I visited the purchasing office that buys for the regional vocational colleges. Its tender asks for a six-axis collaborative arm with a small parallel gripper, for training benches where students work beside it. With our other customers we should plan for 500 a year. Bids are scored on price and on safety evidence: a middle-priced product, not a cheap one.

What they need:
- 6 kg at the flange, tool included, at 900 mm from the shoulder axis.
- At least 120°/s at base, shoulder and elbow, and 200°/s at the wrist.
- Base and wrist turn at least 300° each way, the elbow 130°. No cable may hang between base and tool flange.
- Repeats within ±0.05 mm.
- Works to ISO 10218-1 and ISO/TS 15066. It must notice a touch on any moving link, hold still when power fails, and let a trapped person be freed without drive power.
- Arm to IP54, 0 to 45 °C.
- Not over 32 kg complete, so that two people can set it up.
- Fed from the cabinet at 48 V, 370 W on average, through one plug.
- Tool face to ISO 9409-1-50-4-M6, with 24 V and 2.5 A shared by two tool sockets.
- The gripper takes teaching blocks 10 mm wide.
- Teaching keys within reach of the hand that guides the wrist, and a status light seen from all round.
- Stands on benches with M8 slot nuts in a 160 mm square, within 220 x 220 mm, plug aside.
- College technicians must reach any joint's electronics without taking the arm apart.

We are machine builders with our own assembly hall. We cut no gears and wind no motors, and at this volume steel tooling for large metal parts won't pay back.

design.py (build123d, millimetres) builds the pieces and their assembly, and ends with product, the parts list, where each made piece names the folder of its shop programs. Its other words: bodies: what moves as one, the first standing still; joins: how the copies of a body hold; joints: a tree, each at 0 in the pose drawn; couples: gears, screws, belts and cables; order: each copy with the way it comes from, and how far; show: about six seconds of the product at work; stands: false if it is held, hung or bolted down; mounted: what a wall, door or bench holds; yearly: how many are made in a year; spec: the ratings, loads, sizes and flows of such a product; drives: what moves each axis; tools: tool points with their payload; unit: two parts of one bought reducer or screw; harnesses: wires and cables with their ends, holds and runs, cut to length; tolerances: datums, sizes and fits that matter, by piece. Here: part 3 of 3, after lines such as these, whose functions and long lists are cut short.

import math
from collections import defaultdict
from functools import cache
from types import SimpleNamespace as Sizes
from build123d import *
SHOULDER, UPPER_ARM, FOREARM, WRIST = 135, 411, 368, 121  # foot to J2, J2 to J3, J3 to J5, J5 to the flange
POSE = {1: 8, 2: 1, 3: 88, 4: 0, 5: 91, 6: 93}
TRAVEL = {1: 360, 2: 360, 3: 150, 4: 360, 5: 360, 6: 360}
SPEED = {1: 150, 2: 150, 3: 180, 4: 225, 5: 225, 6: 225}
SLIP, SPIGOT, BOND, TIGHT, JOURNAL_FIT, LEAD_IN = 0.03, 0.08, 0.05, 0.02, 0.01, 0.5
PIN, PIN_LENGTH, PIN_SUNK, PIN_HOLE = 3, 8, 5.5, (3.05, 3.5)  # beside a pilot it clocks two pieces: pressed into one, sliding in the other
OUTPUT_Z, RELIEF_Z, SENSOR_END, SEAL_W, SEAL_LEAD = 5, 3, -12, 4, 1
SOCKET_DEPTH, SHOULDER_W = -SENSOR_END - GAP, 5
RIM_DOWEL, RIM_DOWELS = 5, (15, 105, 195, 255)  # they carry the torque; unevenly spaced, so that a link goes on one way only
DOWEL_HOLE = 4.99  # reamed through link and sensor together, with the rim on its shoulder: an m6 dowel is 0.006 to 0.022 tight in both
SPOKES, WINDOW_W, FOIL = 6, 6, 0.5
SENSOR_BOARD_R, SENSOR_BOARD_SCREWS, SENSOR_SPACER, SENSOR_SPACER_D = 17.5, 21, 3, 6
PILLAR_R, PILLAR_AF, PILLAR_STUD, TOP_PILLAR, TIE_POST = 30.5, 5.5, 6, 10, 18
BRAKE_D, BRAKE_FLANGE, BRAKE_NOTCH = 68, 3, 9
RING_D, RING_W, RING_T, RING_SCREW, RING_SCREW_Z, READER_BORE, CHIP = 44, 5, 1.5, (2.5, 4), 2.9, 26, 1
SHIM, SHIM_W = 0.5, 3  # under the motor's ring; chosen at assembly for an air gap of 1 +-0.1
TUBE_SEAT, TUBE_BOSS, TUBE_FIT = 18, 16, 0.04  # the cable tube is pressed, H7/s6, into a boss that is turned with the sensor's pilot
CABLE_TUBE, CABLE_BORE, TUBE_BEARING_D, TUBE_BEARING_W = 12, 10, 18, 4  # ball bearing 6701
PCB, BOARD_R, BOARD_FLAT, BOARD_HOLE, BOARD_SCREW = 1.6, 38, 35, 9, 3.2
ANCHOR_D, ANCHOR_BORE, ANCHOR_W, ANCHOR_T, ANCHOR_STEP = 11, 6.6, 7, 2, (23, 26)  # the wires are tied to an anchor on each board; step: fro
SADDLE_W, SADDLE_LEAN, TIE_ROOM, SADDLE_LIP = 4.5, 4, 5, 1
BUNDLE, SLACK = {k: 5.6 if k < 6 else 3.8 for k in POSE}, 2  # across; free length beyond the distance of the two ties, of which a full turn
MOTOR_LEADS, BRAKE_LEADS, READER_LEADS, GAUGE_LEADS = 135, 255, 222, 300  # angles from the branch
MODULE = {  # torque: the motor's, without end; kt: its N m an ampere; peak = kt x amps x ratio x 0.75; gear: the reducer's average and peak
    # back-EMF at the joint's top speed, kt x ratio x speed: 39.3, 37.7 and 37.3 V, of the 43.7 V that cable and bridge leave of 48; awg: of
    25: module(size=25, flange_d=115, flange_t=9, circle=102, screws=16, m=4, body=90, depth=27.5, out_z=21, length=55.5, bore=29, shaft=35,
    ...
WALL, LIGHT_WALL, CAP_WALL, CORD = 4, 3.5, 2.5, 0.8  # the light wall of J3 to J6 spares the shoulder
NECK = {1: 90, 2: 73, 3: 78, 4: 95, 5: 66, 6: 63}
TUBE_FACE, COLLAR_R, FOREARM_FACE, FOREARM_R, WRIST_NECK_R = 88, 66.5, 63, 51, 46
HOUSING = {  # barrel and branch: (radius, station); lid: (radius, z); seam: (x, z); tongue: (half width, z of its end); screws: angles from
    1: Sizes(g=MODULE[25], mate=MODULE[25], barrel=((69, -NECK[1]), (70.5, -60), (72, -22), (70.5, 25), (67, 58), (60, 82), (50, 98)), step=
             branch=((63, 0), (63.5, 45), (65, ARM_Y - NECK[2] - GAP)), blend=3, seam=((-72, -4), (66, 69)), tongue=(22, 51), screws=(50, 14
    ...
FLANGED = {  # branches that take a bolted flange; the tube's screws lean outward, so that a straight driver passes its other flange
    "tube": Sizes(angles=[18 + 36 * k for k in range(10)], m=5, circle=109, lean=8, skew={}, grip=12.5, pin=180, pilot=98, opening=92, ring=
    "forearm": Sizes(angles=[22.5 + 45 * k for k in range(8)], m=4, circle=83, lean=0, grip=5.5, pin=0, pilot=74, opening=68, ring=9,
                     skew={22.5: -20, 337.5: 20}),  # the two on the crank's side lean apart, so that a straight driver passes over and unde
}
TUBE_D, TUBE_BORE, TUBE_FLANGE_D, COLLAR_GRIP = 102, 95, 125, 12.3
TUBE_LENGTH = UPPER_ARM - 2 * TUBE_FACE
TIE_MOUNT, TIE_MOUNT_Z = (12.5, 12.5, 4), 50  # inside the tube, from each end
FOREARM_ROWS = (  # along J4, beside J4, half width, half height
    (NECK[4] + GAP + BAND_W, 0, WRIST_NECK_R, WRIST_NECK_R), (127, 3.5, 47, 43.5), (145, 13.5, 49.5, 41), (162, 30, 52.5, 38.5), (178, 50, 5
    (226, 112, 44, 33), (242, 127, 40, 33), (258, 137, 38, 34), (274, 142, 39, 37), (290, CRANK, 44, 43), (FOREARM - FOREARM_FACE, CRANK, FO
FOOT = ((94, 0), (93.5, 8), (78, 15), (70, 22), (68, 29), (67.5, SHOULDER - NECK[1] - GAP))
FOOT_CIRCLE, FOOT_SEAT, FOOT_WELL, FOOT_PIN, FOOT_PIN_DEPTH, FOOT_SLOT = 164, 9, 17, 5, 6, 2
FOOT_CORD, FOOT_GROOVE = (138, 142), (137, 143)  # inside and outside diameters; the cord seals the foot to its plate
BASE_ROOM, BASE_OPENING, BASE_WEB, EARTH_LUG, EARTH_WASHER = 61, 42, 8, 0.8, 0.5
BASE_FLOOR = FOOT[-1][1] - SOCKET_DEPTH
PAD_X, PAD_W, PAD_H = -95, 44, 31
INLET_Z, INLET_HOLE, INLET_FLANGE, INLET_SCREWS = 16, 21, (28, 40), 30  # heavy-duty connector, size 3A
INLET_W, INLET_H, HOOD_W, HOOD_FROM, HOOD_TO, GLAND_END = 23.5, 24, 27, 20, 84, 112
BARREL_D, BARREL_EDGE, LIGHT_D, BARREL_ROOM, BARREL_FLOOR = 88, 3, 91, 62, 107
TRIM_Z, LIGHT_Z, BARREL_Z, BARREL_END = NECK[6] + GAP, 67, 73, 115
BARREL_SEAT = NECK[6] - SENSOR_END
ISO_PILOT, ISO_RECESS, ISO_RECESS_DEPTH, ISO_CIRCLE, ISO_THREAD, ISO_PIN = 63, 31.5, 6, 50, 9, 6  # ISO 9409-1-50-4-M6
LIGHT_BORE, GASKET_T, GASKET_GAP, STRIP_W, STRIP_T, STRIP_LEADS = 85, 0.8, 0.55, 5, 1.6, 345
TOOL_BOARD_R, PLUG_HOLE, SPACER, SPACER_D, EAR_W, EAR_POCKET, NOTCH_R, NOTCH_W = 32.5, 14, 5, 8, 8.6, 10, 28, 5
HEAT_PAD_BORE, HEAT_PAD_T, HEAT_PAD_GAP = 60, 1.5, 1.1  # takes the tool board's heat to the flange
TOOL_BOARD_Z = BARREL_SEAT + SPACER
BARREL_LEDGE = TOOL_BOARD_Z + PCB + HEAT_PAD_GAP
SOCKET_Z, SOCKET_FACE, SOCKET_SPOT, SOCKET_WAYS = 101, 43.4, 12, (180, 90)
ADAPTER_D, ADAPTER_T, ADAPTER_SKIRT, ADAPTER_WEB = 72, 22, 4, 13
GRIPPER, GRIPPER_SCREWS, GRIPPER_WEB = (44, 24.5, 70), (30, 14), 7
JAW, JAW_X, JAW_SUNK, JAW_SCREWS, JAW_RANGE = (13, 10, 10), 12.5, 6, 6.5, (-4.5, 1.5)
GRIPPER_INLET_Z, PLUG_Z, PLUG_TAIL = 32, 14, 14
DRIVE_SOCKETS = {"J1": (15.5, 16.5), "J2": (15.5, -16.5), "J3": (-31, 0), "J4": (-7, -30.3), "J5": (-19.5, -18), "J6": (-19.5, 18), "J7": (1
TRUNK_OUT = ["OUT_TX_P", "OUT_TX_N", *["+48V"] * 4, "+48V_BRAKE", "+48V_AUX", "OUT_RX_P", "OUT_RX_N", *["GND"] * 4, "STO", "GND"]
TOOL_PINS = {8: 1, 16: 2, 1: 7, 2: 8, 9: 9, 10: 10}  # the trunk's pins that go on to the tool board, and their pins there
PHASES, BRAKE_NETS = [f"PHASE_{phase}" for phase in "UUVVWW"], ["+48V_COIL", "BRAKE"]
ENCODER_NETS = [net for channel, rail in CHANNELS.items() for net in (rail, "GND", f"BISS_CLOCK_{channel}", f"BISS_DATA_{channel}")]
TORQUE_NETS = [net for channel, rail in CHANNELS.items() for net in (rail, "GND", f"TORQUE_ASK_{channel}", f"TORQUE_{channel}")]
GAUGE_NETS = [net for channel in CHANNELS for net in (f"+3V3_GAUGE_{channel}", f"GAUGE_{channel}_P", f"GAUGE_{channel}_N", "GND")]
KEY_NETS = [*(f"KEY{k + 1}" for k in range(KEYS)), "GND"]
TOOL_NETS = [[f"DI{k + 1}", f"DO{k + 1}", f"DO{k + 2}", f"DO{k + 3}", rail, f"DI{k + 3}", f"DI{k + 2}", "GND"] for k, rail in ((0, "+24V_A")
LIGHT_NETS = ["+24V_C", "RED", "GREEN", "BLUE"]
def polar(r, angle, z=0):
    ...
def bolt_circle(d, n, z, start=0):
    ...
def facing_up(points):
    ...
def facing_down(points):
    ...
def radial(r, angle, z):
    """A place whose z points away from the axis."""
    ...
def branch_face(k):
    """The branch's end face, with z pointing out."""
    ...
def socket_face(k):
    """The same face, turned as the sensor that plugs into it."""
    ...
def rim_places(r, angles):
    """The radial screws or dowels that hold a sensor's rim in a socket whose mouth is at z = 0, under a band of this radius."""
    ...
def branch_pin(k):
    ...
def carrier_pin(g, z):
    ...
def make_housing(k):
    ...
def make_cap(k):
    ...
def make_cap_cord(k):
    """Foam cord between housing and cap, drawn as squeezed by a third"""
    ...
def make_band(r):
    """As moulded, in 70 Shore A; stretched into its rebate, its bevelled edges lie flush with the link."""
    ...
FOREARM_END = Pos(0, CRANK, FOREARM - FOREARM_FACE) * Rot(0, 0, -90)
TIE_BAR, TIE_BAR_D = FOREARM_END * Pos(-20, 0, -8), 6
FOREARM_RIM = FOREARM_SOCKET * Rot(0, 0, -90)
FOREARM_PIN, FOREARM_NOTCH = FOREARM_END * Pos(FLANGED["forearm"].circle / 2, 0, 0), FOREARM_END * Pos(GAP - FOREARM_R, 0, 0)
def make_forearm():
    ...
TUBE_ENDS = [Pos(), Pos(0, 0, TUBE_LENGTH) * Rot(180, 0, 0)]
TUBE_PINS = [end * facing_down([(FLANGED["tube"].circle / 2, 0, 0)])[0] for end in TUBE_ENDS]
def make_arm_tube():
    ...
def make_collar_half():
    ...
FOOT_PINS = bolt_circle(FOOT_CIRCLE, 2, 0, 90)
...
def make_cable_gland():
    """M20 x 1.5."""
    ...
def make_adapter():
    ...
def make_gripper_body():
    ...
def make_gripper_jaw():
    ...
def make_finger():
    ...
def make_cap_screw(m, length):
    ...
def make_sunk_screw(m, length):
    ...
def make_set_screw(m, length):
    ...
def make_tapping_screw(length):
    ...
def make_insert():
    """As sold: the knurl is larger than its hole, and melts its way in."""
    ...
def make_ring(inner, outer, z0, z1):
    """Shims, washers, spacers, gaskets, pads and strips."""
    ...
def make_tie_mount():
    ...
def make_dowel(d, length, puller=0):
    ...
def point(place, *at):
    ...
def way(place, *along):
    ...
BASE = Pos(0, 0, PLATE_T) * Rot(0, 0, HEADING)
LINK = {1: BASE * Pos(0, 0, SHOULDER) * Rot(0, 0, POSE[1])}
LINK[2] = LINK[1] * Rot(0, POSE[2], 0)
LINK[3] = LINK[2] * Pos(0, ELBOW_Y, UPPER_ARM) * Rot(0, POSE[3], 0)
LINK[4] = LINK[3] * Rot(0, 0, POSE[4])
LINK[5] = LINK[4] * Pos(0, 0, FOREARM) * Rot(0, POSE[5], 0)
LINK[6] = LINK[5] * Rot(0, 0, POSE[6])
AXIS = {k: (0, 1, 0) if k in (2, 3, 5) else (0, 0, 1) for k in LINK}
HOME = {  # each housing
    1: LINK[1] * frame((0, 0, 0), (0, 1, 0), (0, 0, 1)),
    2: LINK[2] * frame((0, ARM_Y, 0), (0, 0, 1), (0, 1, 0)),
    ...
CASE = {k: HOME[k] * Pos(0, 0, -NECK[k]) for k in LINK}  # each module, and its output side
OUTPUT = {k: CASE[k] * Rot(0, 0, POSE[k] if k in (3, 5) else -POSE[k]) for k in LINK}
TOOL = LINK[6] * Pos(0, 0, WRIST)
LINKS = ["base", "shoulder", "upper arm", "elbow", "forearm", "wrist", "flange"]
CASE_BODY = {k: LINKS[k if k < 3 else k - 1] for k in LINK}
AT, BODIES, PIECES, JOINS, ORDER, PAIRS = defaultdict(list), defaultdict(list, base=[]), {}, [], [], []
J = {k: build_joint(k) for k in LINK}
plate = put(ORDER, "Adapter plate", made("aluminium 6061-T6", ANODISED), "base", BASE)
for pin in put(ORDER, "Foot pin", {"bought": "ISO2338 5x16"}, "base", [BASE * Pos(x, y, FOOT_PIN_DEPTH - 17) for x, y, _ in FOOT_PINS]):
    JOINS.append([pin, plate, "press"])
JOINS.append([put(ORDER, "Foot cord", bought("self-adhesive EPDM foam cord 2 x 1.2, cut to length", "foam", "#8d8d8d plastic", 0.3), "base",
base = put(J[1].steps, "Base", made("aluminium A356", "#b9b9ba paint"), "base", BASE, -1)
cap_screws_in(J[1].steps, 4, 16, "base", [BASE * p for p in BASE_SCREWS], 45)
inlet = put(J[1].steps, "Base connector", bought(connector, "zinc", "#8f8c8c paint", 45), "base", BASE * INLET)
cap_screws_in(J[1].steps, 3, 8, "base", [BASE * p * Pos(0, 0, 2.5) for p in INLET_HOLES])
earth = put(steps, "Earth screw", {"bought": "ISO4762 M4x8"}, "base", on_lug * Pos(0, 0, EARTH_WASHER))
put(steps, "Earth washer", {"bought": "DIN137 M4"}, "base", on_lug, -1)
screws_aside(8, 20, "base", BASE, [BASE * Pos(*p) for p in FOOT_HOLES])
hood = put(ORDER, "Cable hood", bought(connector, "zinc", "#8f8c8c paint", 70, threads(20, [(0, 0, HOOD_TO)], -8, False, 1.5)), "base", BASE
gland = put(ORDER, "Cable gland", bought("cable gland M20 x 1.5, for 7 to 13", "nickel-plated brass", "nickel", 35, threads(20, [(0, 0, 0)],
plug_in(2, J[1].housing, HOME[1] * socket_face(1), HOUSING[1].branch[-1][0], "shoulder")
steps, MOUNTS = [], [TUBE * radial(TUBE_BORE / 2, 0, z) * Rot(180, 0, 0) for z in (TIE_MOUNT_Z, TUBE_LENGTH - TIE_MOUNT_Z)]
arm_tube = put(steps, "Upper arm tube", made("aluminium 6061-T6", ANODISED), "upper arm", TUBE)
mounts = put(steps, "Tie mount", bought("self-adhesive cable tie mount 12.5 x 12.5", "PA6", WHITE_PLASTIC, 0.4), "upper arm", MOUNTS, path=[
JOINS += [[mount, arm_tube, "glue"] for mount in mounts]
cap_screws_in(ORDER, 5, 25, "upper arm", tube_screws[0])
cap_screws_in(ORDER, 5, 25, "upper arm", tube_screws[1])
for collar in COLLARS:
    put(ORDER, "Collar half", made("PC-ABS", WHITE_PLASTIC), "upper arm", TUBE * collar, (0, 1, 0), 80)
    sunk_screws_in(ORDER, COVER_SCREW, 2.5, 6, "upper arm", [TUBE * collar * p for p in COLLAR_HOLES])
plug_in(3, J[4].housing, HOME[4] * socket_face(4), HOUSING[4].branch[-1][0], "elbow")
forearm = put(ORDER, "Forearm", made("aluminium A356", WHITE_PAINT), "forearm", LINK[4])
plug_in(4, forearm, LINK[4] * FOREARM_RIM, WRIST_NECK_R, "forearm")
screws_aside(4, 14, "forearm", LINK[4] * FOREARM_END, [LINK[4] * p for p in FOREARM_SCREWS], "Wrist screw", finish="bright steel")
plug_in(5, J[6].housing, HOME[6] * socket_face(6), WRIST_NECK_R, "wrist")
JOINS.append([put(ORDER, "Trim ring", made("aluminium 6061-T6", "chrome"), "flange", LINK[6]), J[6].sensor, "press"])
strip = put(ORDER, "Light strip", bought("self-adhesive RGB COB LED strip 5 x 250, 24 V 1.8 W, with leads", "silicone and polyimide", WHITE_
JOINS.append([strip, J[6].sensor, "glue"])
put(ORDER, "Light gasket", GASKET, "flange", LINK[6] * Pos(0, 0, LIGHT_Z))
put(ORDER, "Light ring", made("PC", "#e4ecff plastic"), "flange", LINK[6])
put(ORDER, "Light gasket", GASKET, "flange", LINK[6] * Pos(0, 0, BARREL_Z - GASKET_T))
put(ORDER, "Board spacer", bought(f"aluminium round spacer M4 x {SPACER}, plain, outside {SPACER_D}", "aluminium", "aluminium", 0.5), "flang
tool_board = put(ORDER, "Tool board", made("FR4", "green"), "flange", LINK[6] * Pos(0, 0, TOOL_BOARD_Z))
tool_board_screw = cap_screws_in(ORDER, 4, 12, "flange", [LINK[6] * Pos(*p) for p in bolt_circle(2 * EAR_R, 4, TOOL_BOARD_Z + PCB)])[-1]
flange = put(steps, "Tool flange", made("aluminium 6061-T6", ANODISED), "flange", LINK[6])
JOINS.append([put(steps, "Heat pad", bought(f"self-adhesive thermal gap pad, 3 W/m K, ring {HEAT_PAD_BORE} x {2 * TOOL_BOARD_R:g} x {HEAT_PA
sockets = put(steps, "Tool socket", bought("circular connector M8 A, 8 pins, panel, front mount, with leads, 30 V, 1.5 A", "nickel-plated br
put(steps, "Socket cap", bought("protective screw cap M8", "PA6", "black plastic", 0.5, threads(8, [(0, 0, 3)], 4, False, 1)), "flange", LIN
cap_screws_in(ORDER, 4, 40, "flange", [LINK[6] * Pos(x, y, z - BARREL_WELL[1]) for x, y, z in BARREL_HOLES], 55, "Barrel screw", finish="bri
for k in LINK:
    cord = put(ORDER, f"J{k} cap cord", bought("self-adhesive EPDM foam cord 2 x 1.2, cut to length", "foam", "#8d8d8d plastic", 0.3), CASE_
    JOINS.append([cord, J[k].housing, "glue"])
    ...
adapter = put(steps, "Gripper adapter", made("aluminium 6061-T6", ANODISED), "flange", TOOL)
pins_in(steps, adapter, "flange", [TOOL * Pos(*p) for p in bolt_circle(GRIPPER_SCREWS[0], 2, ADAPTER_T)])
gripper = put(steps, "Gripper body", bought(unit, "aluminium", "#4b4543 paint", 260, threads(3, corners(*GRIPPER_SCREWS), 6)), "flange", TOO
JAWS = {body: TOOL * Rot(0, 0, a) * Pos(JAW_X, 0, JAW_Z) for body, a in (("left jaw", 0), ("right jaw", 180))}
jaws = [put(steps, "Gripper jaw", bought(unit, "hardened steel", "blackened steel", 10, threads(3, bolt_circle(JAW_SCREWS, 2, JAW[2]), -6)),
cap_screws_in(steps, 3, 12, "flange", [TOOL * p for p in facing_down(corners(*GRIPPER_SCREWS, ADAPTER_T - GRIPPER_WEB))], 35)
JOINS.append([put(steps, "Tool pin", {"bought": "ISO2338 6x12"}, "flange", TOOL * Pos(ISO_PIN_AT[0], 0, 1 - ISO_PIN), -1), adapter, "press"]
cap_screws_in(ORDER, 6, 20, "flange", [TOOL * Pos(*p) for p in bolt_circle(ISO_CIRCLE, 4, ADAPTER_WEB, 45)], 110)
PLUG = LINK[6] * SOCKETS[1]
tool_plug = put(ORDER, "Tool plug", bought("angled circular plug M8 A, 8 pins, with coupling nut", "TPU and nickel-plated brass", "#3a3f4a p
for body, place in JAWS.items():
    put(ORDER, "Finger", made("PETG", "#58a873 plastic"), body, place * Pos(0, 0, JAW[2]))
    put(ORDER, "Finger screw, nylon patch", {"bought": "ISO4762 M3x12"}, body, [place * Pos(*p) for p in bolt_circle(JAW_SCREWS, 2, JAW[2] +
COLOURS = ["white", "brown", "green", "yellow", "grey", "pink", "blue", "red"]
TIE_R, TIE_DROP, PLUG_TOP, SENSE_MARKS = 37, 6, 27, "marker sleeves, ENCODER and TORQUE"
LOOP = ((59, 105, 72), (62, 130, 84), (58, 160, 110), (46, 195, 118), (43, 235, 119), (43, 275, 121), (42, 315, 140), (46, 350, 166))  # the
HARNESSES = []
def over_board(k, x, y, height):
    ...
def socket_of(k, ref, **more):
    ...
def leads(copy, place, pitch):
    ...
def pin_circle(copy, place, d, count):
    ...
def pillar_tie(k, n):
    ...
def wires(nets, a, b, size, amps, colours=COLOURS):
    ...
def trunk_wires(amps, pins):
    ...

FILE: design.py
def harness(name, after, ends, holds, runs, cover=None, **conductors):
    HARNESSES.append({"name": name, "after": after, "ends": ends, "holds": holds, "runs": [{"via": run, "cover": cover} if cover else run for run in runs], **conductors})


def trunk_plug(k, end, **more):
    return socket_of(k, "J1" if end == "in" else "J2", keyed="marker sleeves, IN and OUT", **more)


def through_shaft(k, end):
    """From a plug of joint k down its hollow shaft, with the link to its sensor board."""
    g, hub, axis, (x, y), (u, v) = HOUSING[k].g, J[k].hub, way(CASE[k], 0, 0, 1), DRIVE_SOCKETS["J1" if end == "in" else "J2"], DRIVE_SOCKETS["J6"]
    aside = (ANCHOR_BORE - BUNDLE[k]) / 2
    rear, front = over_board(k, 0, aside, 2 * ANCHOR_T + TIE_ROOM / 2), point(hub, 0, aside, PCB + ANCHOR_T + TIE_ROOM / 2)
    return Sizes(ends={end: trunk_plug(k, end, fitted_in_place=True), "torque": socket_of(k, "J6", fitted_in_place=True, keyed=SENSE_MARKS),
                       "sensor": {"board": J[k].converter, "ref": "J1", "out": way(hub, 0, -1, 0)}},
                 holds={"rear tie": {"tie": J[k].drive_anchor, "at": rear, "along": axis}, "front tie": {"tie": J[k].sensor_anchor, "at": front, "along": axis}},
                 run=[end, 47, over_board(k, x / 2, y / 2, PLUG_TOP), "rear tie", round(math.dist(rear, front) + SLACK, 1), "front tie"], beyond=[], wires=wires(TORQUE_NETS, "torque", "sensor", 30, 0.02),
                 branches=[["torque", 47, over_board(k, u / 2, v / 2, 18), "rear tie"], ["front tie", 50, *(point(hub, *p) for p in ((-3, -4, 10.5), (-10, -13, 6), (-7, -22, 4))), "sensor"]])


def through_branch(k, end, **when):
    """From a plug of joint k past its tie post, along its motor and out of its branch."""
    g, (x, y) = HOUSING[k].g, DRIVE_SOCKETS["J1" if end == "in" else "J2"]
    beside = [point(CASE[k], g.carrier_d / 2 + 4, 0, g.rear + 2)] if NECK[k] < g.rear else []
    return Sizes(ends={end: trunk_plug(k, end, **when)}, holds={f"tie {end}": {"tie": J[k].post, "at": over_board(k, TIE_R - 1, 0, 13), "along": way(CASE[k], 0, 0, 1), **when}}, wires=[], branches=[],
                 run=[end, 50, over_board(k, x + 7, y / 2, PLUG_TOP), f"tie {end}"], beyond=[over_board(k, TIE_R + 1, 0, -TOP_PILLAR), *beside, point(CASE[k], g.carrier_d / 2 + 20, 0, NECK[k])])


def hold(name, place, **by):
    return {name: {**by, "at": point(place, 0, 0, 0), "along": way(place, 0, 0, 1)}}


def trunk(name, after, first, between, second, amps, holds=None, pins=None):
    pins = pins or {n + 1: n + 1 for n in range(len(TRUNK_OUT))}
    link = {"via": [first.run[-1], *first.beyond, *between, *second.beyond[::-1], second.run[-1]], "cover": "braid"}
    harness(name, after, {**first.ends, **second.ends}, {**first.holds, **(holds or {}), **second.holds},
            [*(run for run in (first.run, link, second.run[::-1]) if len(run) > 1), *first.branches, *second.branches], wires=trunk_wires(amps, pins) + first.wires + second.wires)


for k in LINK:
    g, case = HOUSING[k].g, CASE[k]
    foil, winding = OUTPUT[k] * Rot(0, 0, GAUGE_LEADS) * facing_down([(g.window_r, 0, g.web - FOIL)])[0], g.stack_z + g.stack + g.overhang
    harness(f"J{k} gauges", J[k].gauged, {"foil": leads(J[k].foil, foil, 0.7), "board": {"board": J[k].converter, "ref": "J2", "out": way(J[k].hub, 0, 1, 0)}}, {},
            [["foil", round(g.window_r), point(foil, -2, 4, 7), "board"]], wires=wires(GAUGE_NETS, "foil", "board", 32, 0.01))
    harness(f"J{k} motor", J[k].last, {"stator": pin_circle(J[k].stator, case * lead_exit(g, winding), 3.4, len(PHASES)), "drive": socket_of(k, "J3", fitted_in_place=True)}, {"tie": pillar_tie(k, 1)},
            [["stator", round(g.board - winding) - 2, point(case * lead_exit(g, g.rear + 4), 0, 0, 0), "tie", 62, over_board(k, -20, 29, 17), over_board(k, -27, 10, 24), "drive"]],
            wires=wires(PHASES, "stator", "drive", g.awg, round(g.amps * g.rated / g.peak / 2, 1), ["red", "red", "white", "white", "black", "black"]))
    harness(f"J{k} brake", J[k].last, {"coil": leads(J[k].brake, case * radial(g.coil / 2, BRAKE_LEADS, g.rear + 9), 1.2), "drive": socket_of(k, "J4")}, {"tie": pillar_tie(k, 2)},
            [["coil", g.pillar + 10, point(case, *polar(max(TIE_R, g.coil / 2 + 6), BRAKE_LEADS - 8, g.reader - 5)), "tie", 36, over_board(k, -12, -31, 15), "drive"]], wires=wires(BRAKE_NETS, "coil", "drive", 26, 0.17, ["red", "blue"]))
    harness(f"J{k} encoder", J[k].last, {"reader": leads(J[k].reader, case * radial(BRAKE_D / 2, READER_LEADS, g.reader + PCB / 2), 1), "drive": socket_of(k, "J5", keyed=SENSE_MARKS)}, {},
            [["reader", 40, over_board(k, *polar(40, READER_LEADS, 0)), over_board(k, *polar(34, READER_LEADS, 13)), "drive"]], wires=wires(ENCODER_NETS, "reader", "drive", 30, 0.1))

ring_place = BASE * facing_down([EARTH])[0]
from_cabinet = Sizes(ends={"out": pin_circle(inlet, BASE * INLET * Pos(0, 0, -12) * Rot(180, 0, 0), 11, len(TRUNK_OUT) + 1),
                           "earth": {"on": earth, "by": "ring M4", "at": point(ring_place, 0, 0, 0), "out": way(BASE, *polar(-1, 105)), "row": way(ring_place, 0, 0, 1)}},
                     holds={}, run=["out"], beyond=[], branches=[["out", 95, point(BASE, -40, 8, INLET_Z), "earth"]], wires=[["PE", f"out.{len(TRUNK_OUT) + 1}", "earth.1", "AWG18 PTFE green-yellow"]])
to_tool = Sizes(ends={"in": {"board": tool_board, "ref": "J1", "out": way(TOOL, 0, 0, 1), "after": tool_board_screw}}, wires=[], branches=[], holds={},
                run=["in"], beyond=[point(LINK[6], 0, -6, TOOL_BOARD_Z + 18), point(LINK[6], 0, 0, TOOL_BOARD_Z)])
trunk("Base", "@earth", from_cabinet, [91, point(BASE, -25, 0, INLET_Z)], through_shaft(1, "in"), 8)
trunk("Shoulder", J[2].last, through_branch(1, "out", after="@J2"), [96], through_shaft(2, "in"), 6.4)
lower, upper = (hold(name, place * Pos(0, 0, TIE_MOUNT[2] + 2.3) * Rot(0, 90, 0), tie=mount) for name, place, mount in zip(("lower tie", "upper tie"), MOUNTS, mounts))
trunk("Upper arm", "@tube", through_branch(2, "out"), [156, "lower tie", TUBE_LENGTH - 2 * TIE_MOUNT_Z + 1, "upper tie", 160], through_branch(3, "in", after="@J3"), 4.8, lower | upper)
trunk("Elbow", J[3].last, through_shaft(3, "out"), [61], through_branch(4, "in", after="@J4"), 3.6)
trunk("Forearm", J[4].last, through_shaft(4, "out"), [271, *(point(LINK[4], 0, y, z) for z, y, _, _ in FOREARM_ROWS[2:-4:3]), "hold", 122], through_branch(5, "in", after="@J5"), 3,
      hold("hold", LINK[4] * TIE_BAR * Pos(TIE_BAR_D / 2 + 2.3, 0, 0) * Rot(90, 0, 0), tie=forearm, after=forearm))

trunk("Wrist", J[5].last, through_shaft(5, "out"), [96], through_branch(6, "in", after="@J6"), 2.4)
trunk("Tool", J[6].last, through_shaft(6, "out"), [39], to_tool, 0, pins=TOOL_PINS)
harness("Light", tool_board_screw, {"strip": pin_circle(strip, LINK[6] * radial(RIM_D / 2, STRIP_LEADS, STRIP_Z) * Rot(180, 0, 0), 1.6, 4), "board": {"board": tool_board, "ref": "J4", "out": way(TOOL, 0, 0, 1), "fitted_in_place": True}}, {},
        [["strip", 48, *(point(LINK[6], *polar(r, STRIP_LEADS, z)) for r, z in ((NOTCH_R + 3, STRIP_Z), (NOTCH_R - 0.5, TOOL_BOARD_Z), (NOTCH_R - 4, TOOL_BOARD_Z + 16))), "board"]], "sleeve",
        wires=wires(LIGHT_NETS, "strip", "board", 30, 0.08, ["black", "red", "green", "blue"]))
for n, (socket, place) in enumerate(zip(sockets, SOCKETS)):
    coil = [point(LINK[6], *polar(r, SOCKET_WAYS[n] + (1 - 2 * n) * a, SOCKET_Z)) for r, a in ((25, 30), (20, 70), (10, 50))]
    harness(f"Tool socket {n + 1}", tool_board_screw, {"socket": pin_circle(socket, LINK[6] * place * Pos(0, 0, -6) * Rot(180, 0, 0), 3.4, 8),
                                               "board": {"board": tool_board, "ref": f"J{n + 2}", "out": way(TOOL, 0, 0, 1), "fitted_in_place": True, "keyed": "marker sleeves, 1 and 2"}},
            {}, [["socket", 70, *coil, "board"]], wires=[[*wire[:4], 1.5 if wire[0].startswith(("+24V", "GND")) else 0.05] for wire in wires(TOOL_NETS[n], "socket", "board", 26, 0)])
harness("Keypad", "@flange", {"drive": socket_of(6, "J7"), "keys": {"board": key_board, "ref": "J1", "out": way(HOME[6], 0, -1, 0)}}, {},
        [["drive", 100, over_board(6, 10, -26, 24), over_board(6, -2, -10, 24), over_board(6, -8, -25, 24), over_board(6, -17, -16, 29), "keys"]], wires=wires(KEY_NETS, "drive", "keys", 30, 0.01))
harness("Gripper", tool_plug, {"plug": {"on": sockets[1], "drawn": tool_plug, "by": "M8 8", "at": point(PLUG, PLUG_TAIL, 0, PLUG_Z), "out": way(PLUG, 1, 0, 0)},
                               "gripper": {"on": gripper, "by": "mould", "at": point(TOOL, GRIPPER[0] / 2 + 6, 0, ADAPTER_T + GRIPPER_INLET_Z), "out": way(TOOL, 1, 0, 0)}}, {},
        [["plug", 322, *(point(LINK[6], *polar(*p)) for p in LOOP), "gripper"]],
        cables=[{"kind": "5x0.14 grey cable", "d": 3.6, "from": "plug", "to": "gripper", "cores": [[TOOL_NETS[1][n - 1], str(n), str(k + 1), COLOURS[n - 1], 0.3] for k, n in enumerate((1, 2, 3, 5, 8))]}])
harness("Robot cable", gland, {"plug": {"on": inlet, "drawn": gland, "by": "heavy-duty", "at": point(BASE * INLET, 0, 0, GLAND_END), "out": way(BASE, -1, 0, 0)},
                               "cabinet": {"by": "open", "at": point(BASE, PAD_X - GLAND_END - 60, 0, INLET_Z - 10), "out": way(BASE, 0.95, 0, 0.31)}}, {},
        [["plug", 61, "cabinet"]], cables=[{"kind": "13x0.5 screened hybrid cable with two screened twisted pairs of 100 ohm", "d": 11, "from": "plug", "to": "cabinet", "amps": 4}])


def fit(size, d, z, place=Pos(), position=None):
    """A round seat of this diameter about the z axis of a place."""
    return {"at": point(place, *polar(d / 2, 7, z)), "size": size, "ra": 1.6, **({"position": position} if position else {})}


def pin_fits(places, d, z=-2):
    return [fit("H7", d, z, place, 0.04) for place in places]


def level(r, z, place=Pos(), band=0.03):
    """A face in one of a joint's axial chains, held so closely to the piece's seating face."""
    return {"at": point(place, *polar(r, 7, z)), "place": band}


def dowel_fits(places):
    return [fit("H6", DOWEL_HOLE, -2, place) for place in places]


def seats(face, *features):
    return {"general": "ISO 2768-mK", "datums": [list(face), features[0]["at"]], "features": list(features)}


def socket_fits(place, g, r):
    return [fit("H7", g.sensor_d, -2, place), *dowel_fits(place * p for p in rim_places(r, RIM_DOWELS)), level(g.sensor_d / 2 + 2, 0, place, 0.05)]


def housing_fits(k):
    h, g, neck = HOUSING[k], HOUSING[k].g, Pos(0, 0, -NECK[k])
    if isinstance(h.mate, str):
        mate = [fit("H8", FLANGED[h.mate].pilot, -2, branch_face(k)), *pin_fits([branch_pin(k)], PIN - TIGHT)]
    else:
        mate = [*socket_fits(socket_face(k), h.mate, h.branch[-1][0]), level(h.mate.sensor_d / 2 - 2, -SOCKET_DEPTH, socket_face(k), 0.05)]
    return seats(point(neck, g.neck_bore / 2 - 1, 0, g.ledge), fit("H7", g.carrier_d, g.ledge + 4, neck), fit("H8", g.seal_bore, 2, neck, 0.05), level(g.seal_bore / 2 + 1.5, 0, neck, 0.05),
                 *pin_fits([neck * carrier_pin(g, g.ledge)], PIN - TIGHT), *mate)


def carrier_fits(g):
    return seats((g.body / 2 + 1, 0, g.seat), fit("H7", g.body, g.seat + 5), fit("H7", g.bearing_d, g.bearing_z + 2, position=0.03), fit("H7", g.motor + BOND, g.stack_z + 5, position=0.03),
                 fit("h7", g.carrier_d - SLIP, g.ledge + 4, position=0.03), *pin_fits([carrier_pin(g, g.seat)], PIN_HOLE[0]), level(g.carrier_d / 2 + 1, g.ledge), level(g.bearing_d / 2 + 3, g.rear))


def sensor_fits(g):
    return seats((g.shaft / 2 + 3, 0, OUTPUT_Z), fit("h7", g.shaft + 5 - SLIP, OUTPUT_Z + 0.3), fit("h6", g.sensor_d - SLIP, 0, position=0.03), fit("H7", CABLE_TUBE, g.tube_z + TUBE_SEAT / 2, position=0.015),
                 level(g.recess / 2 + 1.5, SENSOR_END), *dowel_fits(rim_holes(g, RIM_DOWELS)), *pin_fits([rim_pin(g)] if g.rim_circle else [], PIN - TIGHT))


def shaft_fits(g):
    return seats((0, g.hollow / 2 + 1, g.input_end), fit("H7", g.in_d, g.input_end - 2), fit("h7", g.rotor_bore - BOND, g.stack_z + 5, position=0.03), fit("js5", g.journal + JOURNAL_FIT, g.bearing_z + 2, position=0.03),
                 fit("h7", g.tail, g.rear + 5, Rot(0, 0, 90)), fit("h6", g.ring_seat, g.motor_ring + 2, position=0.03), level((g.ring_seat + g.tail) / 4, g.motor_ring - SHIM, Rot(0, 0, 90)))


if __name__ == "__main__":
    assembly = Compound(children=[
        *[place * make_plate() for place in AT["Adapter plate"]],  # Adapter plate
        *[place * make_base() for place in AT["Base"]],  # Base
        *[place * make_base_connector() for place in AT["Base connector"]],  # Base connector
        *[place * make_dowel(5, 16) for place in AT["Foot pin"]],  # Foot pin
        *[place * make_ring(*FOOT_CORD, -CORD, 0) for place in AT["Foot cord"]],  # Foot cord
        *[place * make_cap_screw(4, 8) for place in AT["Earth screw"]],  # Earth screw
        *[place * make_housing(1) for place in AT["J1 housing"]],  # J1 housing
        *[place * make_cap(1) for place in AT["J1 cap"]],  # J1 cap
        *[place * make_cap_cord(1) for place in AT["J1 cap cord"]],  # J1 cap cord
        *[place * make_housing(2) for place in AT["J2 housing"]],  # J2 housing
        *[place * make_cap(2) for place in AT["J2 cap"]],  # J2 cap
        *[place * make_cap_cord(2) for place in AT["J2 cap cord"]],  # J2 cap cord
        *[place * make_housing(3) for place in AT["J3 housing"]],  # J3 housing
        *[place * make_cap(3) for place in AT["J3 cap"]],  # J3 cap
        *[place * make_cap_cord(3) for place in AT["J3 cap cord"]],  # J3 cap cord
        *[place * make_housing(4) for place in AT["J4 housing"]],  # J4 housing
        *[place * make_cap(4) for place in AT["J4 cap"]],  # J4 cap
        *[place * make_cap_cord(4) for place in AT["J4 cap cord"]],  # J4 cap cord
        *[place * make_housing(5) for place in AT["J5 housing"]],  # J5 housing
        *[place * make_cap(5) for place in AT["J5 cap"]],  # J5 cap
        *[place * make_cap_cord(5) for place in AT["J5 cap cord"]],  # J5 cap cord
        *[place * make_housing(6) for place in AT["J6 housing"]],  # J6 housing
        *[place * make_cap(6) for place in AT["J6 cap"]],  # J6 cap
        *[place * make_cap_cord(6) for place in AT["J6 cap cord"]],  # J6 cap cord
        *[place * make_arm_tube() for place in AT["Upper arm tube"]],  # Upper arm tube
        *[place * make_collar_half() for place in AT["Collar half"]],  # Collar half
        *[place * make_forearm() for place in AT["Forearm"]],  # Forearm
        *[place * make_band(HOUSING[1].branch[-1][0]) for place in AT["Seam band 25"]],  # Seam band 25
        *[place * make_band(HOUSING[4].branch[-1][0]) for place in AT["Seam band 20"]],  # Seam band 20
        *[place * make_band(WRIST_NECK_R) for place in AT["Seam band 17"]],  # Seam band 17
        *[place * make_torque_sensor(25) for place in AT["Torque sensor 25"]],  # Torque sensor 25
        *[place * make_gauge_foil(25) for place in AT["Strain gauge foil 25"]],  # Strain gauge foil 25
        *[place * make_cable_tube(25) for place in AT["Cable tube 25"]],  # Cable tube 25
        *[place * make_joint_seal(25) for place in AT["Joint seal 25"]],  # Joint seal 25
        *[place * make_reducer_case(25) for place in AT["Reducer case 25"]],  # Reducer case 25
        *[place * make_reducer_output(25) for place in AT["Reducer output 25"]],  # Reducer output 25
        *[place * make_wave_generator(25) for place in AT["Wave generator 25"]],  # Wave generator 25
        *[place * make_motor_carrier(25) for place in AT["Motor carrier 25"]],  # Motor carrier 25
        *[place * make_stator(25) for place in AT["Stator 25"]],  # Stator 25
        *[place * make_rotor(25) for place in AT["Rotor 25"]],  # Rotor 25
        *[place * make_rotor_shaft(25) for place in AT["Rotor shaft 25"]],  # Rotor shaft 25
        *[place * make_wave_spring(25) for place in AT["Wave spring 25"]],  # Wave spring 25
        *[place * make_brake_body(25) for place in AT["Brake body 25"]],  # Brake body 25
        *[place * make_brake_disc(25) for place in AT["Brake disc 25"]],  # Brake disc 25
        *[place * make_bearing_ring(*MODULE[25].bearing_sizes, False) for place in AT["Bearing inner ring 25"]],  # Bearing inner ring 25
        *[place * make_bearing_ring(*MODULE[25].bearing_sizes, True) for place in AT["Bearing outer ring 25"]],  # Bearing outer ring 25
        *[place * make_encoder_ring(MODULE[25].ring_seat) for place in AT["Motor encoder ring 25"]],  # Motor encoder ring 25
        *[place * make_torque_sensor(20) for place in AT["Torque sensor 20"]],  # Torque sensor 20
        *[place * make_gauge_foil(20) for place in AT["Strain gauge foil 20"]],  # Strain gauge foil 20
        *[place * make_cable_tube(20) for place in AT["Cable tube 20"]],  # Cable tube 20
        *[place * make_joint_seal(20) for place in AT["Joint seal 20"]],  # Joint seal 20
        *[place * make_reducer_case(20) for place in AT["Reducer case 20"]],  # Reducer case 20
        *[place * make_reducer_output(20) for place in AT["Reducer output 20"]],  # Reducer output 20
        *[place * make_wave_generator(20) for place in AT["Wave generator 20"]],  # Wave generator 20
        *[place * make_motor_carrier(20) for place in AT["Motor carrier 20"]],  # Motor carrier 20
        *[place * make_stator(20) for place in AT["Stator 20"]],  # Stator 20
        *[place * make_rotor(20) for place in AT["Rotor 20"]],  # Rotor 20
        *[place * make_rotor_shaft(20) for place in AT["Rotor shaft 20"]],  # Rotor shaft 20
        *[place * make_wave_spring(20) for place in AT["Wave spring 20"]],  # Wave spring 20
        *[place * make_brake_body(20) for place in AT["Brake body 20"]],  # Brake body 20
        *[place * make_brake_disc(20) for place in AT["Brake disc 20"]],  # Brake disc 20
        *[place * make_bearing_ring(*MODULE[20].bearing_sizes, False) for place in AT["Bearing inner ring 20"]],  # Bearing inner ring 20
        *[place * make_bearing_ring(*MODULE[20].bearing_sizes, True) for place in AT["Bearing outer ring 20"]],  # Bearing outer ring 20
        *[place * make_encoder_ring(MODULE[20].ring_seat) for place in AT["Motor encoder ring 20"]],  # Motor encoder ring 20
        *[place * make_torque_sensor(17) for place in AT["Torque sensor 17"]],  # Torque sensor 17
        *[place * make_gauge_foil(17) for place in AT["Strain gauge foil 17"]],  # Strain gauge foil 17
        *[place * make_cable_tube(17) for place in AT["Cable tube 17"]],  # Cable tube 17
        *[place * make_joint_seal(17) for place in AT["Joint seal 17"]],  # Joint seal 17
        *[place * make_reducer_case(17) for place in AT["Reducer case 17"]],  # Reducer case 17
        *[place * make_reducer_output(17) for place in AT["Reducer output 17"]],  # Reducer output 17
        *[place * make_wave_generator(17) for place in AT["Wave generator 17"]],  # Wave generator 17
        *[place * make_motor_carrier(17) for place in AT["Motor carrier 17"]],  # Motor carrier 17
        *[place * make_stator(17) for place in AT["Stator 17"]],  # Stator 17
        *[place * make_rotor(17) for place in AT["Rotor 17"]],  # Rotor 17
        *[place * make_rotor_shaft(17) for place in AT["Rotor shaft 17"]],  # Rotor shaft 17
        *[place * make_wave_spring(17) for place in AT["Wave spring 17"]],  # Wave spring 17
        *[place * make_brake_body(17) for place in AT["Brake body 17"]],  # Brake body 17
        *[place * make_brake_disc(17) for place in AT["Brake disc 17"]],  # Brake disc 17
        *[place * make_bearing_ring(*MODULE[17].bearing_sizes, False) for place in AT["Bearing inner ring 17"]],  # Bearing inner ring 17
        *[place * make_bearing_ring(*MODULE[17].bearing_sizes, True) for place in AT["Bearing outer ring 17"]],  # Bearing outer ring 17
        *[place * make_encoder_ring(MODULE[17].ring_seat) for place in AT["Motor encoder ring 17"]],  # Motor encoder ring 17
        *[place * make_pillar(22) for place in AT["Pillar 22"]],  # Pillar 22
        *[place * make_pillar(20) for place in AT["Pillar 20"]],  # Pillar 20
        *[place * make_pillar(18) for place in AT["Pillar 18"]],  # Pillar 18
        *[place * make_pillar(10) for place in AT["Pillar 10"]],  # Pillar 10
        *[place * make_encoder_reader() for place in AT["Encoder reader"]],  # Encoder reader
        *[place * make_drive_board() for place in AT["Drive board"]],  # Drive board
        *[place * make_sensor_board() for place in AT["Sensor board"]],  # Sensor board
        *[place * make_ring(BOARD_SCREW, SENSOR_SPACER_D, 0, SENSOR_SPACER) for place in AT["Sensor spacer"]],  # Sensor spacer
        *[place * make_sensor_anchor() for place in AT["Sensor anchor"]],  # Sensor anchor
        *[place * make_drive_anchor() for place in AT["Drive anchor"]],  # Drive anchor
        *[place * make_shim(25) for place in AT["Encoder shim 25"]],  # Encoder shim 25
        *[place * make_shim(20) for place in AT["Encoder shim 20"]],  # Encoder shim 20
        *[place * make_shim(17) for place in AT["Encoder shim 17"]],  # Encoder shim 17
        *[place * make_heat_bridge() for place in AT["Heat bridge"]],  # Heat bridge
        *[place * make_gap_pad() for place in AT["Gap pad"]],  # Gap pad
        *[place * make_dowel(PIN, PIN_LENGTH) for place in AT["Clocking pin"]],  # Clocking pin
        *[place * make_dowel(RIM_DOWEL, 12, 3) for place in AT["Rim dowel 12"]],  # Rim dowel 12
        *[place * make_dowel(RIM_DOWEL, 16, 3) for place in AT["Rim dowel 16"]],  # Rim dowel 16
        *[place * make_set_screw(*RING_SCREW) for place in AT["Set screw, thread lock"]],  # Set screw, thread lock
        *[place * make_key_mat() for place in AT["Key mat"]],  # Key mat
        *[place * make_key_board() for place in AT["Keypad board"]],  # Keypad board
        *[place * make_trim_ring() for place in AT["Trim ring"]],  # Trim ring
        *[place * make_light_ring() for place in AT["Light ring"]],  # Light ring
        *[place * make_tool_board() for place in AT["Tool board"]],  # Tool board
        *[place * make_tool_flange() for place in AT["Tool flange"]],  # Tool flange
        *[place * make_tool_socket() for place in AT["Tool socket"]],  # Tool socket
        *[place * make_socket_cap() for place in AT["Socket cap"]],  # Socket cap
        *[place * make_tool_plug() for place in AT["Tool plug"]],  # Tool plug
        *[place * make_adapter() for place in AT["Gripper adapter"]],  # Gripper adapter
        *[place * make_gripper_body() for place in AT["Gripper body"]],  # Gripper body
        *[place * make_gripper_jaw() for place in AT["Gripper jaw"]],  # Gripper jaw
        *[place * make_finger() for place in AT["Finger"]],  # Finger
        *[place * make_dowel(6, 12) for place in AT["Tool pin"]],  # Tool pin
        *[place * make_cap_screw(3, 12) for place in AT["Finger screw, nylon patch"]],  # Finger screw, nylon patch
        *[place * make_tapping_screw(6.5) for place in AT["Board screw"]],  # Board screw
        *[place * make_lead_bush() for place in AT["Lead bush"]],  # Lead bush
        *[place * make_sunk_screw(2.5, 6) for place in AT["Cover screw M2.5x6, nylon patch"]],  # Cover screw M2.5x6, nylon patch
        *[place * make_sunk_screw(4, 12) for place in AT["Rim screw M4x12, thread lock"]],  # Rim screw M4x12, thread lock
        *[place * make_sunk_screw(4, 16) for place in AT["Rim screw M4x16, thread lock"]],  # Rim screw M4x16, thread lock
        *[place * make_cap_screw(3, 8) for place in AT["Screw M3x8, thread lock"]],  # Screw M3x8, thread lock
        *[place * make_cap_screw(3, 12) for place in AT["Screw M3x12, thread lock"]],  # Screw M3x12, thread lock
        *[place * make_cap_screw(3, 18) for place in AT["Screw M3x18, thread lock"]],  # Screw M3x18, thread lock
        *[place * make_cap_screw(3, 35) for place in AT["Screw M3x35, thread lock"]],  # Screw M3x35, thread lock
        *[place * make_cap_screw(4, 12) for place in AT["Screw M4x12, thread lock"]],  # Screw M4x12, thread lock
        *[place * make_cap_screw(4, 14) for place in AT["Screw M4x14, thread lock"]],  # Screw M4x14, thread lock
        *[place * make_cap_screw(4, 16) for place in AT["Screw M4x16, thread lock"]],  # Screw M4x16, thread lock
        *[place * make_cap_screw(4, 20) for place in AT["Screw M4x20, thread lock"]],  # Screw M4x20, thread lock
        *[place * make_cap_screw(4, 40) for place in AT["Barrel screw M4x40, thread lock"]],  # Barrel screw M4x40, thread lock
        *[place * make_cap_screw(5, 16) for place in AT["Screw M5x16, thread lock"]],  # Screw M5x16, thread lock
        *[place * make_cap_screw(5, 25) for place in AT["Screw M5x25, thread lock"]],  # Screw M5x25, thread lock
        *[place * make_cap_screw(6, 20) for place in AT["Screw M6x20, thread lock"]],  # Screw M6x20, thread lock
        *[place * make_cap_screw(8, 20) for place in AT["Screw M8x20, thread lock"]],  # Screw M8x20, thread lock
        *[place * make_cap_screw(4, 14) for place in AT["Wrist screw M4x14, thread lock"]],  # Wrist screw M4x14, thread lock
        *[place * make_cable_hood() for place in AT["Cable hood"]],  # Cable hood
        *[place * make_cable_gland() for place in AT["Cable gland"]],  # Cable gland
        *[place * make_encoder_ring(CABLE_TUBE, PCB + 2 * CHIP - HOLDER_STEP) for place in AT["Output encoder ring"]],  # Output encoder ring
        *[place * make_bearing_holder() for place in AT["Bearing holder"]],  # Bearing holder
        *[place * make_bearing_ring(CABLE_TUBE, TUBE_BEARING_D, TUBE_BEARING_W, False) for place in AT["Tube bearing inner ring"]],  # Tube bearing inner ring
        *[place * make_bearing_ring(CABLE_TUBE, TUBE_BEARING_D, TUBE_BEARING_W, True) for place in AT["Tube bearing outer ring"]],  # Tube bearing outer ring
        *[place * make_tie_mount() for place in AT["Tie mount"]],  # Tie mount
        *[place * make_insert() for place in AT["Cap insert"]],  # Cap insert
        *[place * make_ring(4.3, 9, 0, EARTH_WASHER) for place in AT["Earth washer"]],  # Earth washer
        *[place * make_ring(4.3, SPACER_D, 0, SPACER) for place in AT["Board spacer"]],  # Board spacer
        *[place * make_ring(HEAT_PAD_BORE, 2 * TOOL_BOARD_R, BARREL_LEDGE - HEAT_PAD_T, BARREL_LEDGE) for place in AT["Heat pad"]],  # Heat pad
        *[place * make_ring(LIGHT_BORE, BARREL_D, 0, GASKET_T) for place in AT["Light gasket"]],  # Light gasket
        *[place * make_ring(RIM_D, RIM_D + 2 * STRIP_T, STRIP_Z - STRIP_W / 2, STRIP_Z + STRIP_W / 2) for place in AT["Light strip"]],  # Light strip
    ])

product = {
    "name": "Six-axis collaborative robot arm, 6 kg, 900 mm",
    "yearly": 500,
    "pieces": PIECES,
    "bodies": dict(BODIES),
    "joins": JOINS,
    "joints": [  # the ranges are the controller's, which also keeps tool and links apart
        *({"name": f"J{k}", "type": "hinge", "on": LINKS[k - 1], "moves": LINKS[k], "at": point(CASE[k], 0, 0, OUTPUT_Z + 8), "axis": way(LINK[k], *AXIS[k]), "range": [-TRAVEL[k] - POSE[k], TRAVEL[k] - POSE[k]]} for k in LINK),
        *({"name": f"J{k} motor", "type": "hinge", "on": CASE_BODY[k], "moves": f"J{k} rotor", "at": point(CASE[k], 0, 0, HOUSING[k].g.bearing_z), "axis": way(LINK[k], *AXIS[k])} for k in LINK),
        *({"name": body, "type": "slide", "on": "flange", "moves": body, "at": point(place, 0, 0, 0), "axis": way(place, 1, 0, 0), "range": list(JAW_RANGE)} for body, place in JAWS.items()),
    ],
    "couples": [{"follows": f"J{k} motor", "drive": f"J{k}", "ratio": HOUSING[k].g.ratio * (1 if k < 3 else -1), "between": [J[k].wave, J[k].output], "unit": True} for k in LINK],
    "drives": [
        *({"joint": f"J{k}", "by": [J[k].stator, J[k].rotor], "rated": HOUSING[k].g.rated, "peak": HOUSING[k].g.peak, "speed": SPEED[k], "brake": True} for k in LINK),
        *({"joint": body, "by": [gripper, jaw], "rated": 70, "peak": 70, "speed": 30} for body, jaw in zip(JAWS, jaws)),  # one motor in the gripper moves both jaws
    ],
    "tools": [{"on": flange, "at": point(TOOL, 0, 0, 0), "payload_kg": 6}],
    "harnesses": HARNESSES,

    "tolerances": {  # the made pieces move the gap between two links by 0.21 at most, and the motor encoder's air gap by 0.06 before it is shimmed
        "together": PAIRS,
        **{f"J{k} housing": housing_fits(k) for k in HOUSING},
        **{f"{name} {n}": fits(g) for name, fits in (("Motor carrier", carrier_fits), ("Torque sensor", sensor_fits), ("Rotor shaft", shaft_fits)) for n, g in MODULE.items()},
        **{f"Cable tube {n}": seats((CABLE_BORE / 2 + 0.5, 0, g.tube_z), fit("h6", CABLE_TUBE + TUBE_FIT, g.tube_z + TUBE_SEAT / 2), fit("h6", CABLE_TUBE, g.tube_bearing)) for n, g in MODULE.items()},
        "Base": seats((BASE_ROOM + 5, 0, 0), fit("H7", MODULE[25].sensor_d, BASE_FLOOR + 5), *pin_fits(facing_up([BASE_PIN]), PIN_HOLE[0]), fit("H7", FOOT_PIN, 3, Pos(*FOOT_PINS[0])),
                      level(BASE_OPENING + 3, BASE_FLOOR, band=0.05), level(BASE_ROOM, FOOT[-1][1], band=0.05)),
        "Upper arm tube": seats((0, TUBE_FLANGE_D / 2 - 2, 0), *(fit("h8", FLANGED["tube"].pilot - SPIGOT, -1, end) for end in TUBE_ENDS), *(fit("H7", PIN_HOLE[0], -2, pin) for pin in TUBE_PINS)),
        "Forearm": seats(point(FOREARM_RIM, MODULE[17].sensor_d / 2 - 2, 0, -SOCKET_DEPTH), *socket_fits(FOREARM_RIM, MODULE[17], WRIST_NECK_R),
                         fit("h8", FLANGED["forearm"].pilot - SPIGOT, 1, FOREARM_END), fit("H7", PIN_HOLE[0], -2, FOREARM_PIN)),
        "Trim ring": seats((BARREL_D / 2 - 1, 0, TRIM_Z), fit("JS7", RIM_D - TRIM_FIT, TRIM_Z + 2)),
        "Tool flange": seats((0, ISO_CIRCLE / 2, WRIST), fit("H7", ISO_RECESS, WRIST - 3), fit("h7", ISO_PILOT, WRIST - 3), fit("H7", ISO_PIN, -3, Pos(*ISO_PIN_AT), 0.03),
                             fit("H7", MODULE[17].sensor_d, BARREL_SEAT - 1), fit("H7", PIN_HOLE[0], 2, Pos(*BARREL_PIN))),
        "Gripper adapter": seats((0, ISO_CIRCLE / 2, 0), fit("H7", ISO_PILOT + SPIGOT, -2), fit("H7", ISO_PIN - TIGHT, 3, Pos(ISO_PIN_AT[0], 0, 0), 0.03),
                                 *pin_fits(facing_up(bolt_circle(GRIPPER_SCREWS[0], 2, ADAPTER_T)), PIN - TIGHT)),
    },
    "order": ORDER,
    "show": [
        {"move": {"J1": -30, "J2": 32, "J3": 4, "J5": -36, "J6": -30, "left jaw": JAW_RANGE[1], "right jaw": JAW_RANGE[1]}, "seconds": 1.1},
        {"move": {"left jaw": JAW_RANGE[0], "right jaw": JAW_RANGE[0]}, "seconds": 0.4},
        {"move": {"J1": -75, "J2": -5, "J3": -15, "J4": 80, "J5": -30, "J6": 150}, "seconds": 1.5},
        {"move": {"J1": -130, "J2": 32, "J3": 4, "J4": 0, "J5": -36, "J6": 60}, "seconds": 1.4},
        {"move": {"left jaw": JAW_RANGE[1], "right jaw": JAW_RANGE[1]}, "seconds": 0.4},
        {"move": {"J1": 0, "J2": 0, "J3": 0, "J5": 0, "J6": 0, "left jaw": 0, "right jaw": 0}, "seconds": 1.5},
    ],
    "stands": False,
    "mounted": [plate],
    "spec": {"grams": 27000 + 1300 + 600, "volts": 48, "watts": 370, "ip": 54, "celsius": [0, 45]},  # plate, gripper and power are estimates; IP54 is the arm's, the gripper's guide is open
}
